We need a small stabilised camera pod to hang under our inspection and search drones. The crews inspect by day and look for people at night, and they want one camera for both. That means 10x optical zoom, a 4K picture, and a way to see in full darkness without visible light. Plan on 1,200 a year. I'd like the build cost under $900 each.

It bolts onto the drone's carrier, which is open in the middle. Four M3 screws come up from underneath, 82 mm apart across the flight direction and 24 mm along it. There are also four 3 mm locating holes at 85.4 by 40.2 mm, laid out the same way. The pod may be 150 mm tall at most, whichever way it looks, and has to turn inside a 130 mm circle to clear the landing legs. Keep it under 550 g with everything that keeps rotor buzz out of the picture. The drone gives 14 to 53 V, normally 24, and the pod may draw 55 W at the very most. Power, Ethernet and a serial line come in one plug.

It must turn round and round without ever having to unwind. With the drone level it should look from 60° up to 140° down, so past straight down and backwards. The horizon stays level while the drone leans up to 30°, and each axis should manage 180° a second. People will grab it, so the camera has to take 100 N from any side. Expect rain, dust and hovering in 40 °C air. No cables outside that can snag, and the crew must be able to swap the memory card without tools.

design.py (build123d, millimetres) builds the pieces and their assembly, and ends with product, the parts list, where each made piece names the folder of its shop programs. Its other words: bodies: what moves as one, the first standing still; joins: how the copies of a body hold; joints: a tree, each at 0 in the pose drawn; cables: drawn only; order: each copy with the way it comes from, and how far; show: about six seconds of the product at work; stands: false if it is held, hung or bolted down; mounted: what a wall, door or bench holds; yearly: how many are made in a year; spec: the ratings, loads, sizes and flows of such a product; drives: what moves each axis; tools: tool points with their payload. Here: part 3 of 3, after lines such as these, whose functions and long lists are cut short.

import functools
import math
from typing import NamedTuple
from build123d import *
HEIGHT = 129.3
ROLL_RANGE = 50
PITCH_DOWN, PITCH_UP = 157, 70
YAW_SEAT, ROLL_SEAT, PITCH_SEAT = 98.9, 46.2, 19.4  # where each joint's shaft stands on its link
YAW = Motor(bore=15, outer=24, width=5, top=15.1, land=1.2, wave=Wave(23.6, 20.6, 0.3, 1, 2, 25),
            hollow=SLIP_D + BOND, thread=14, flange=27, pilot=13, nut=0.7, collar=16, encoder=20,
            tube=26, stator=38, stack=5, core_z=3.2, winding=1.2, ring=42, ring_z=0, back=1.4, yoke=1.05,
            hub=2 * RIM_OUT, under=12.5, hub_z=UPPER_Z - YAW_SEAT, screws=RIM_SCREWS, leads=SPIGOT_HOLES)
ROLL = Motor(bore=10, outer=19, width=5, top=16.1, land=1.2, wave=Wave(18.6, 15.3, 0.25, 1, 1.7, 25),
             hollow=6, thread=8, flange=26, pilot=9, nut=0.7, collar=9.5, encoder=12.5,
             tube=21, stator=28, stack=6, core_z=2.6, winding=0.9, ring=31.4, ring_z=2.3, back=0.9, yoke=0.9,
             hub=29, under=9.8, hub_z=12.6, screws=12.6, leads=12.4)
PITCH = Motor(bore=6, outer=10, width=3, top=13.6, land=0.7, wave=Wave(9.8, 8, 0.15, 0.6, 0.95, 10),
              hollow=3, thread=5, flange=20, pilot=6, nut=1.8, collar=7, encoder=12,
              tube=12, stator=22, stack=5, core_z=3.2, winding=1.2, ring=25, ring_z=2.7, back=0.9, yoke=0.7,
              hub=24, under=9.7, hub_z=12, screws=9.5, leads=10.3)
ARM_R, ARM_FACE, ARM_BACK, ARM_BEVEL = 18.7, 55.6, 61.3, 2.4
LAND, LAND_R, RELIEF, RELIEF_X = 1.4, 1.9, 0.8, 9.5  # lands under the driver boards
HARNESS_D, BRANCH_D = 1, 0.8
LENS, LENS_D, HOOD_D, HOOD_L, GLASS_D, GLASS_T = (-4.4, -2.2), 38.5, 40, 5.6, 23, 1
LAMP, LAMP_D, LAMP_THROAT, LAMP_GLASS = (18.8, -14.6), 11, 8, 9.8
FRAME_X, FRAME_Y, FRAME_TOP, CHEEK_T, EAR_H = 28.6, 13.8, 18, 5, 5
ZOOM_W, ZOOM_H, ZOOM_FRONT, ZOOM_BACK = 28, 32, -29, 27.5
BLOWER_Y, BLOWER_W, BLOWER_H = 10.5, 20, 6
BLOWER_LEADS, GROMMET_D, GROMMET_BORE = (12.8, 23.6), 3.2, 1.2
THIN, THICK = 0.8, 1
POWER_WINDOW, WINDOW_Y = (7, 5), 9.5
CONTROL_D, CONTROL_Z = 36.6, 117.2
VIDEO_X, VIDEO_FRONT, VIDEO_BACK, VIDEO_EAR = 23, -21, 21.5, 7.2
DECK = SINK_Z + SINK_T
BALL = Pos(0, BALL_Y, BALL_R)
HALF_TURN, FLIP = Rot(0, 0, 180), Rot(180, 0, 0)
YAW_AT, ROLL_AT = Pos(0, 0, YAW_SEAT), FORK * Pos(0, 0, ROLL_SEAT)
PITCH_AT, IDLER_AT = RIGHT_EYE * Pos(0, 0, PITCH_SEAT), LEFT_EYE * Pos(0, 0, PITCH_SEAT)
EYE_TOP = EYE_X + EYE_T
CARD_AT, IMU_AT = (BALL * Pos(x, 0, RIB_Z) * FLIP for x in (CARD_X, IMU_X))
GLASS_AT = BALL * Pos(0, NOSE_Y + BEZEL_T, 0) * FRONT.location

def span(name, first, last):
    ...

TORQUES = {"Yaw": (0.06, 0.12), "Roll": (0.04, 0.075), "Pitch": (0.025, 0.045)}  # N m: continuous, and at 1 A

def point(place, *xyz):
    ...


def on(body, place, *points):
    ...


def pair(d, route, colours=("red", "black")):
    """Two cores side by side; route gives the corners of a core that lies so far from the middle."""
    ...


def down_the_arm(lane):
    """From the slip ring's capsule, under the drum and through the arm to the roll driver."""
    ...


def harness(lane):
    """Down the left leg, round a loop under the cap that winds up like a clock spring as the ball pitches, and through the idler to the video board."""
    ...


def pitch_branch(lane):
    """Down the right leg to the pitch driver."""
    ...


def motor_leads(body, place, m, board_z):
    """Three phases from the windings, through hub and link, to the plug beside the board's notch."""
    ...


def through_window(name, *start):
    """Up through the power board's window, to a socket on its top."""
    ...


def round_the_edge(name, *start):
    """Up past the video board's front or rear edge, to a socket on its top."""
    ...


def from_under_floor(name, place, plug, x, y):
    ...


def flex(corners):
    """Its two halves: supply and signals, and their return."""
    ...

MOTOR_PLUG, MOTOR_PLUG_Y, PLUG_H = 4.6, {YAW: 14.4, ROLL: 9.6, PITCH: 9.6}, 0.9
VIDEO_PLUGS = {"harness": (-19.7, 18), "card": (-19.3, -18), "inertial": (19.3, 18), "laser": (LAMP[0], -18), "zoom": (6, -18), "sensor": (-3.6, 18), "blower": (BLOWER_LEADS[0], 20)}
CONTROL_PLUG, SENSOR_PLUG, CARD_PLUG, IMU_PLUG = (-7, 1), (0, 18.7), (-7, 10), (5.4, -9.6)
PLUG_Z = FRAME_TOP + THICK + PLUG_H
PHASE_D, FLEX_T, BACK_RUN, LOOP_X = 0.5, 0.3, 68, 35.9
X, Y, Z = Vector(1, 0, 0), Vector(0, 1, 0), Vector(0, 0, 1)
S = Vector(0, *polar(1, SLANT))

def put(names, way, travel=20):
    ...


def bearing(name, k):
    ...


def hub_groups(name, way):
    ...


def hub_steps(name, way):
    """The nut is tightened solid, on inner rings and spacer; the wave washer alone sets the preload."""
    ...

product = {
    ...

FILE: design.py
    "bodies": {
        "head": ["Lower plate-1"],
        "arm": ["Arm-1", "Arm cover-1", "Rear cover-1", "Yaw shaft-1", "Yaw spacer-1", "Yaw liner-1", "Yaw nut-1", "Yaw encoder ring-1", "Yaw rotor-1", "Slip ring body-1",
                "Roll hub-1", "Roll stator-1", "Roll sleeve-1", "Roll wave washer-1", "Driver board-1", *span("Yaw bearing inner", 1, 2), *span("Roll bearing outer", 1, 2),
                *span("Screw M2x4", 1, 4), *span("Sunk screw M1.6x4", 1, 7), *span("Screw M1.6x4", 1, 2), *span("Screw M1.6x3", 3, 4)],
        "fork": ["Roll barrel-1", "Roll shaft-1", "Roll spacer-1", "Roll nut-1", "Roll encoder ring-1", "Roll rotor-1", "Pitch hub-1", "Pitch stator-1", "Pitch wave washer-1",
                 "Idler spindle-1", "Idler bearing inner-1", "Pitch sleeve-1", "Branch sleeve-1", "Harness sleeve-1", "Roll liner-1", "Idler liner-1", "Driver board-2",
                 "Roll stop pin-1", "Pitch stop pin-1", *[c for n in ("Fork leg", "Dowel", "Wire cover", "Side cap", "Pitch bearing outer", "Roll bearing inner") for c in span(n, 1, 2)],
                 *span("Screw M2x5", 1, 4), *span("Screw M2x4", 5, 12), *span("Screw M1.6x3", 5, 6)],
        "ball": ["Camera frame-1", "Pitch shaft-1", "Pitch spacer-1", "Pitch nut-1", "Pitch encoder ring-1", "Pitch rotor-1", "Idler bearing outer-1", "Harness sleeve-2",
                 "Zoom block-1", "Balance weight-1", "Sensor board-1", "Laser-1", "Set screw-1", "Card board-1", "Inertial board-1", "Video board-1", "Video processor-1",
                 "Thermal pad-1", "Heat sink-1", "Duct gasket-1", "Blower-1", "Blower sleeve-1", "Lower shell-1", "Upper shell-1", "Card hatch-1", "Bezel-1", "Lens hood-1",
                 "Lens gasket-1", "Main window-1", "Lamp window-1", *span("Pitch bearing inner", 1, 2), *span("Screw M2x10", 1, 2), *span("Screw M2x4", 13, 16),
                 *span("Screw M2x6", 5, 8), *span("Screw M1.6x4", 3, 6), *span("Screw M1.6x3", 7, 10), *span("Pan screw M2x8", 1, 4), *span("Screw M1.6x8", 1, 2),
                 *span("Insert", 1, 4), *span("Shell screw", 1, 4)],
    },
    # Every screw takes threadlocker; where it touches moulded plastic, which the liquid cracks, that is a dry nylon patch.
    # Glue on a ring nut's thread is threadlocker too; in metal seats and on pins it is retaining compound.
    # The laser's tail and the heat sink's feet are bedded in thermal compound.
    "joins": [
        *[[pin, "Lower plate-1", "glue"] for pin in span("Mount pin", 1, 4)],
        *[[damper, plate, "snap"] for damper in span("Damper", 1, 4) for plate in ("Lower plate-1", "Upper plate-1")],
        *[join for name, link in (("Yaw", "Arm-1"), ("Roll", "Roll barrel-1"), ("Pitch", "Camera frame-1")) for join in (
            [f"{name} rotor-1", link, "glue"], [f"{name} encoder ring-1", f"{name} nut-1", "glue"], [f"{name} nut-1", f"{name} shaft-1", "glue"],
            *[[inside, f"{name} hub-1", "glue"] for inside in (f"{name} stator-1", f"{name} bearing outer-2", f"{name} sleeve-1")])],
        ["Idler bearing outer-1", "Camera frame-1", "glue"],
        ["Blower sleeve-1", "Heat sink-1", "glue"],  # silicone, which fills its bore too
        ["Branch sleeve-1", "Fork leg-1", "glue"],
        ["Harness sleeve-1", "Fork leg-2", "glue"],
        ["Harness sleeve-2", "Camera frame-1", "glue"],
        ["Yaw liner-1", "Yaw shaft-1", "glue"],
        ["Roll liner-1", "Roll shaft-1", "glue"],
        ["Idler liner-1", "Idler spindle-1", "glue"],
        ["Slip ring body-1", "Yaw shaft-1", "glue"],  # silicone, over the capsule's whole length
        ["Rear cover-1", "Arm-1", "glue"],  # a bead of silicone seals its rim
        ["Socket-1", "Power board-1", "solder"],
        ["Video processor-1", "Video board-1", "solder"],
        ["Thermal pad-1", "Heat sink-1", "glue"],  # it clings by its own tack, squeezed by a fifth
        ["Duct gasket-1", "Heat sink-1", "glue"],
        ["Lens gasket-1", "Lens hood-1", "glue"],
        ["Roll stop pin-1", "Roll barrel-1", "glue"],
        ["Pitch stop pin-1", "Idler spindle-1", "glue"],
        *[[f"Dowel-{k}", f"Fork leg-{k}", "press"] for k in (1, 2)],
        *[[f"Wire cover-{k}", f"Fork leg-{k}", "glue"] for k in (1, 2)],  # adhesive film, which peels off
        *[[f"Side cap-{k}", f"Fork leg-{k}", "snap"] for k in (1, 2)],
        *[[insert, "Upper shell-1", "press"] for insert in span("Insert", 1, 4)],  # knurled, and melted in
        ["Main window-1", "Lens hood-1", "glue"],
        ["Lens hood-1", "Bezel-1", "glue"],
        ["Lamp window-1", "Bezel-1", "glue"],
        ["Bezel-1", "Lower shell-1", "glue"],
        ["Card hatch-1", "Lower shell-1", "snap"],
    ],
    "joints": [
        {"name": "yaw", "type": "hinge", "on": "head", "moves": "arm", "at": [0, 0, YAW_SEAT + YAW.top / 2], "axis": list(Z)},
        {"name": "roll", "type": "hinge", "on": "arm", "moves": "fork", "at": list(point(ROLL_AT, 0, 0, ROLL.top / 2)), "axis": list(S), "range": [-ROLL_RANGE, ROLL_RANGE]},
        {"name": "pitch", "type": "hinge", "on": "fork", "moves": "ball", "at": list(BALL.position), "axis": list(-X), "range": [-PITCH_DOWN, PITCH_UP]},
    ],
    "drives": [
        {"joint": joint.lower(), "by": [f"{joint} stator-1", f"{joint} rotor-1"], "rated": rated, "peak": peak, "speed": 200}
        for joint, (rated, peak) in TORQUES.items()
    ],
    "tools": [{"on": "Main window-1", "at": list(point(GLASS_AT, *LENS, GLASS_T)), "payload_kg": 0}],  # camera and lamp are built in
    # Supply, 14 to 53 V, 55 W at most: socket > 4 A fuse, clamp and soft start on the power board > 80 V synchronous step-down converter.
    # 12 V, 4 A, with a clamp: 1.5 A fuse > controller board (link cable); 3.5 A fuse > three 1.5 A ways of the slip ring > roll driver, 3.3 A at peak.
    # The roll driver passes it on: 2 A fuse > video board (harness, 1.2 A); 1.5 A fuse > pitch driver (branch, 1.05 A). Supply cores are 0.08 mm2.
    # 3.3 V, 0.05 A on the controller and each driver board, from its own step-down converter: processor, encoder and, in the head, the inertial sensor.
    # 5 V, 1.5 A on the video board: laser, blower, and the drivers of zoom, focus, iris and filter, each by its own cable.
    # The laser's feed has a switch that stays open unless the drone reports that it is flying. The controller passes the report on
    # by RS-485 to the inertial board, whose processor closes the switch through that board's flex.
    # 3.3 V, 1 A on the video board: sensor board, inertial board, card board and the lens's home sensors, each by its own flex.
    # 0.9 V, 2.8 A, 1.35 V, 0.4 A and 1.8 V, 0.05 A on the video board: the video processor's core, its memory, and its lines to the sensor.
    # Motors, 1 A at peak, cut evenly to 0.6 A as the supply falls from 18.5 to 14 V: yaw from the controller board, roll from driver board 1, pitch from driver board 2, by their three-core leads.
    # One RS-485 pair joins controller, both drivers and the inertial board, which has its own processor: the stabilising loop doesn't pass the video processor.
    # Each encoder lies on its driver's board. There are no brakes and no stop button: a driver's fault output and the watchdog shut the bridges.
    # Every lead but the motors' and the blower's comes with its sleeves and keyed plugs on; plugs are 3.8 x 2.3 where they must pass a shaft, and nothing is spliced.
    "cables": [
        *pair(HARNESS_D, down_the_arm),
        *pair(HARNESS_D, harness),
        *pair(BRANCH_D, pitch_branch),
        *motor_leads("head", YAW_AT, YAW, CONTROL_Z - YAW_SEAT),
        *motor_leads("arm", ROLL_AT * HALF_TURN, ROLL, ARM_BACK + LAND - ROLL_SEAT),
        *motor_leads("fork", PITCH_AT, PITCH, EYE_TOP + LAND - PITCH_SEAT),
        *pair(PHASE_D, through_window("slip ring", (0, 0, CONTROL_Z + THIN), (0, 0, CONTROL_Z + 2.6), (1.6, WINDOW_Y - 2.2, CONTROL_Z + 2.6))),
        *pair(PHASE_D, through_window("controller", (*CONTROL_PLUG, CONTROL_Z + THIN + PLUG_H), (-1.6, WINDOW_Y - 3.2, CONTROL_Z + THIN + PLUG_H))),
        *pair(PHASE_D, lambda a: on("ball", Pos(a, 0, 0) * BALL, (LAMP[0], VIDEO_FRONT - 3, LAMP[1] + 5), (LAMP[0], VIDEO_FRONT - 3, PLUG_Z), (*VIDEO_PLUGS["laser"], PLUG_Z))),
        *pair(PHASE_D, lambda a: on("ball", Pos(a, 0, 0) * BALL, (BLOWER_W / 2, 15, DECK + 3), (BLOWER_LEADS[0], 18, DECK + 3), (*BLOWER_LEADS, DECK + 3),
                                    (*BLOWER_LEADS, PLUG_Z), (*VIDEO_PLUGS["blower"], PLUG_Z))),
        *flex(round_the_edge("sensor", (LENS[0], ZOOM_BACK - PLUG_H, LENS[1] + SENSOR_PLUG[1]))),  # its pairs run over a ground layer, at 100 ohms
        *flex(round_the_edge("zoom", (VIDEO_PLUGS["zoom"][0], -FRAME_Y - 1, 13), (VIDEO_PLUGS["zoom"][0], VIDEO_FRONT - 2, 13))),
        *flex(from_under_floor("inertial", IMU_AT, IMU_PLUG, VIDEO_PLUGS["inertial"][0], VIDEO_BACK + 2)),
        *flex(from_under_floor("card", CARD_AT, CARD_PLUG, -21, VIDEO_FRONT - 2)),
    ],
    "order": [
        # The leads of each motor and of the blower go through their sleeve bare, and get their crimp contacts on the bench.
        # The contacts pass the hole in arm or leg one by one, and only then are clicked into the plug's housing.
        *[group for name, way in (("Pitch", X), ("Roll", S), ("Yaw", Z)) for group in hub_groups(name, way)],
        {"group": "zoom", "steps": [{"put": ["Zoom block-1"]}, put("Sensor board-1", Y), put(span("Screw M1.6x4", 3, 4), Y)]},
        {"group": "video", "steps": [{"put": ["Video board-1"]}, put("Video processor-1", Z)]},
        {"group": "cooler", "steps": [{"put": ["Heat sink-1"]}, put("Thermal pad-1", -Z), put(["Blower-1", "Blower sleeve-1", "Duct gasket-1"], Z), put(span("Screw M1.6x8", 1, 2), Z)]},

        {"group": "idler", "steps": [{"put": ["Idler spindle-1"]}, put(["Pitch stop pin-1", "Idler liner-1"], X)]},
        {"group": "roll shaft", "steps": [{"put": ["Roll shaft-1"]}, put("Roll liner-1", S)]},
        {"group": "bezel", "steps": [{"put": ["Bezel-1"]}, put(["Lens hood-1", "Lamp window-1"], Y), put("Main window-1", Y), put("Lens gasket-1", Y)]},
        {"group": "upper shell", "steps": [{"put": ["Upper shell-1"]}, put(span("Insert", 1, 4), -Z)]},
        {"group": "barrel", "steps": [{"put": ["Roll barrel-1"]}, put("Roll rotor-1", S), put("Roll stop pin-1", S)]},
        {"group": "mount", "steps": [{"put": ["Lower plate-1"]}, put(span("Mount pin", 1, 4), -Z), put(span("Damper", 1, 4), Z), put("Upper plate-1", Z)]},
        {"group": "power", "steps": [{"put": ["Power board-1"]}, put("Socket-1", Z), put("O-ring-1", Z)]},
        # The ball. The harness goes through the idler and is bonded to the cheek before the zoom block comes.
        {"put": ["Camera frame-1"]},
        put("Pitch rotor-1", X), put("Pitch shaft-1", X), put(span("Screw M2x4", 13, 16), X), *hub_steps("Pitch", X),
        put(bearing("Idler", 1), -X), put("@idler", -X), put("Harness sleeve-2", X, 8),
        put("@zoom", Z, 50), put(span("Screw M2x6", 5, 8), -Z), put("Laser-1", -Y), put("Set screw-1", -Z),
        put(["Card board-1", "Inertial board-1"], -Z), put(span("Screw M1.6x3", 7, 10), -Z),
        # Six plugs are pressed onto the video board from above; the blower's goes in from the rear, under the cooler.
        put("@video", Z), put(span("Screw M1.6x4", 5, 6), Z), put("@cooler", Z), put(span("Pan screw M2x8", 1, 4), Z),
        put("Balance weight-1", -Z), put(span("Screw M2x10", 1, 2), -Z),
        put("@bezel", -Y), put("Lower shell-1", -Z, 70), put("@upper shell", Z, 45), put(span("Shell screw", 1, 4), -Z, 45), put("Card hatch-1", -Z),
        # The fork. Branch and harness are laid into the open legs before the wire covers go on; their free ends then go through barrel, roll shaft and arm.
        {"group": "leg 1", "steps": [{"put": ["Fork leg-1"]}, put("Dowel-1", S, 8), put("Branch sleeve-1", -X, 5), put("Wire cover-1", -S - X, 10)]},
        {"group": "leg 2", "steps": [{"put": ["Fork leg-2"]}, put("Dowel-2", S, 8), put("Harness sleeve-1", X, 5), put("Wire cover-2", X - S, 10)]},
        put("@leg 1", X, 45), put(span("Screw M2x4", 5, 8), X), put("@leg 2", -X, 45), put(span("Screw M2x4", 9, 12), -X),
        put("Driver board-2", X), put(span("Screw M1.6x3", 5, 6), X),
        put("@barrel", S, 25), put("@roll shaft", S), put(span("Screw M2x5", 1, 4), S), *hub_steps("Roll", S),
        # The arm. The slip ring's lower lead is laid into the open channel before the arm cover; three leads and the motor's are plugged before the rear cover.
        {"group": "arm", "steps": [{"put": ["Arm-1"]}, put("Yaw rotor-1", Z), put("Yaw shaft-1", Z), put(span("Screw M2x4", 1, 4), Z), put("Yaw liner-1", -Z),
                                   put(["Slip ring body-1", "Slip ring rotor-1"], Z), put("Arm cover-1", -Z, 30), put(span("Sunk screw M1.6x4", 1, 3), -Z)]},
        put("@arm", S, 50), put(span("Sunk screw M1.6x4", 4, 7), S), put("Driver board-1", S), put(span("Screw M1.6x3", 3, 4), S),
        put("Rear cover-1", S), put(span("Screw M1.6x4", 1, 2), S),
        # The head. The slip ring's upper lead and the controller's link come up through the power board, and are plugged before the drum cover.
        *hub_steps("Yaw", Z), put("@mount", Z, 30), put(span("Screw M2x6", 1, 4), Z), put("Controller board-1", Z), put(span("Screw M1.6x3", 1, 2), Z),
        put(span("Standoff", 1, 4), Z), put("@power", Z), put("Drum cover-1", Z), put(span("Screw M2x8", 1, 4), Z),
        put("Side cap-1", X), put("Side cap-2", -X),
    ],
    "show": [
        {"move": {"yaw": -55, "pitch": -35}, "seconds": 1.2},
        {"move": {"yaw": 60, "pitch": -90}, "seconds": 1.4},
        {"move": {"yaw": 0, "pitch": 40, "roll": 35}, "seconds": 1.3},
        {"move": {"pitch": 0, "roll": -35}, "seconds": 0.9},
        {"move": {"yaw": 360, "roll": 0}, "seconds": 2},
    ],
    "stands": False,
    "mounted": ["Lower plate-1"],
    "spec": {"size": [None, None, HEIGHT], "grams": 494, "volts": 24, "watts": 55,
             "loads": [{"on": "Camera frame-1", "newtons": 100, "way": list(way)} for way in (X, Y, -Z)]},
}
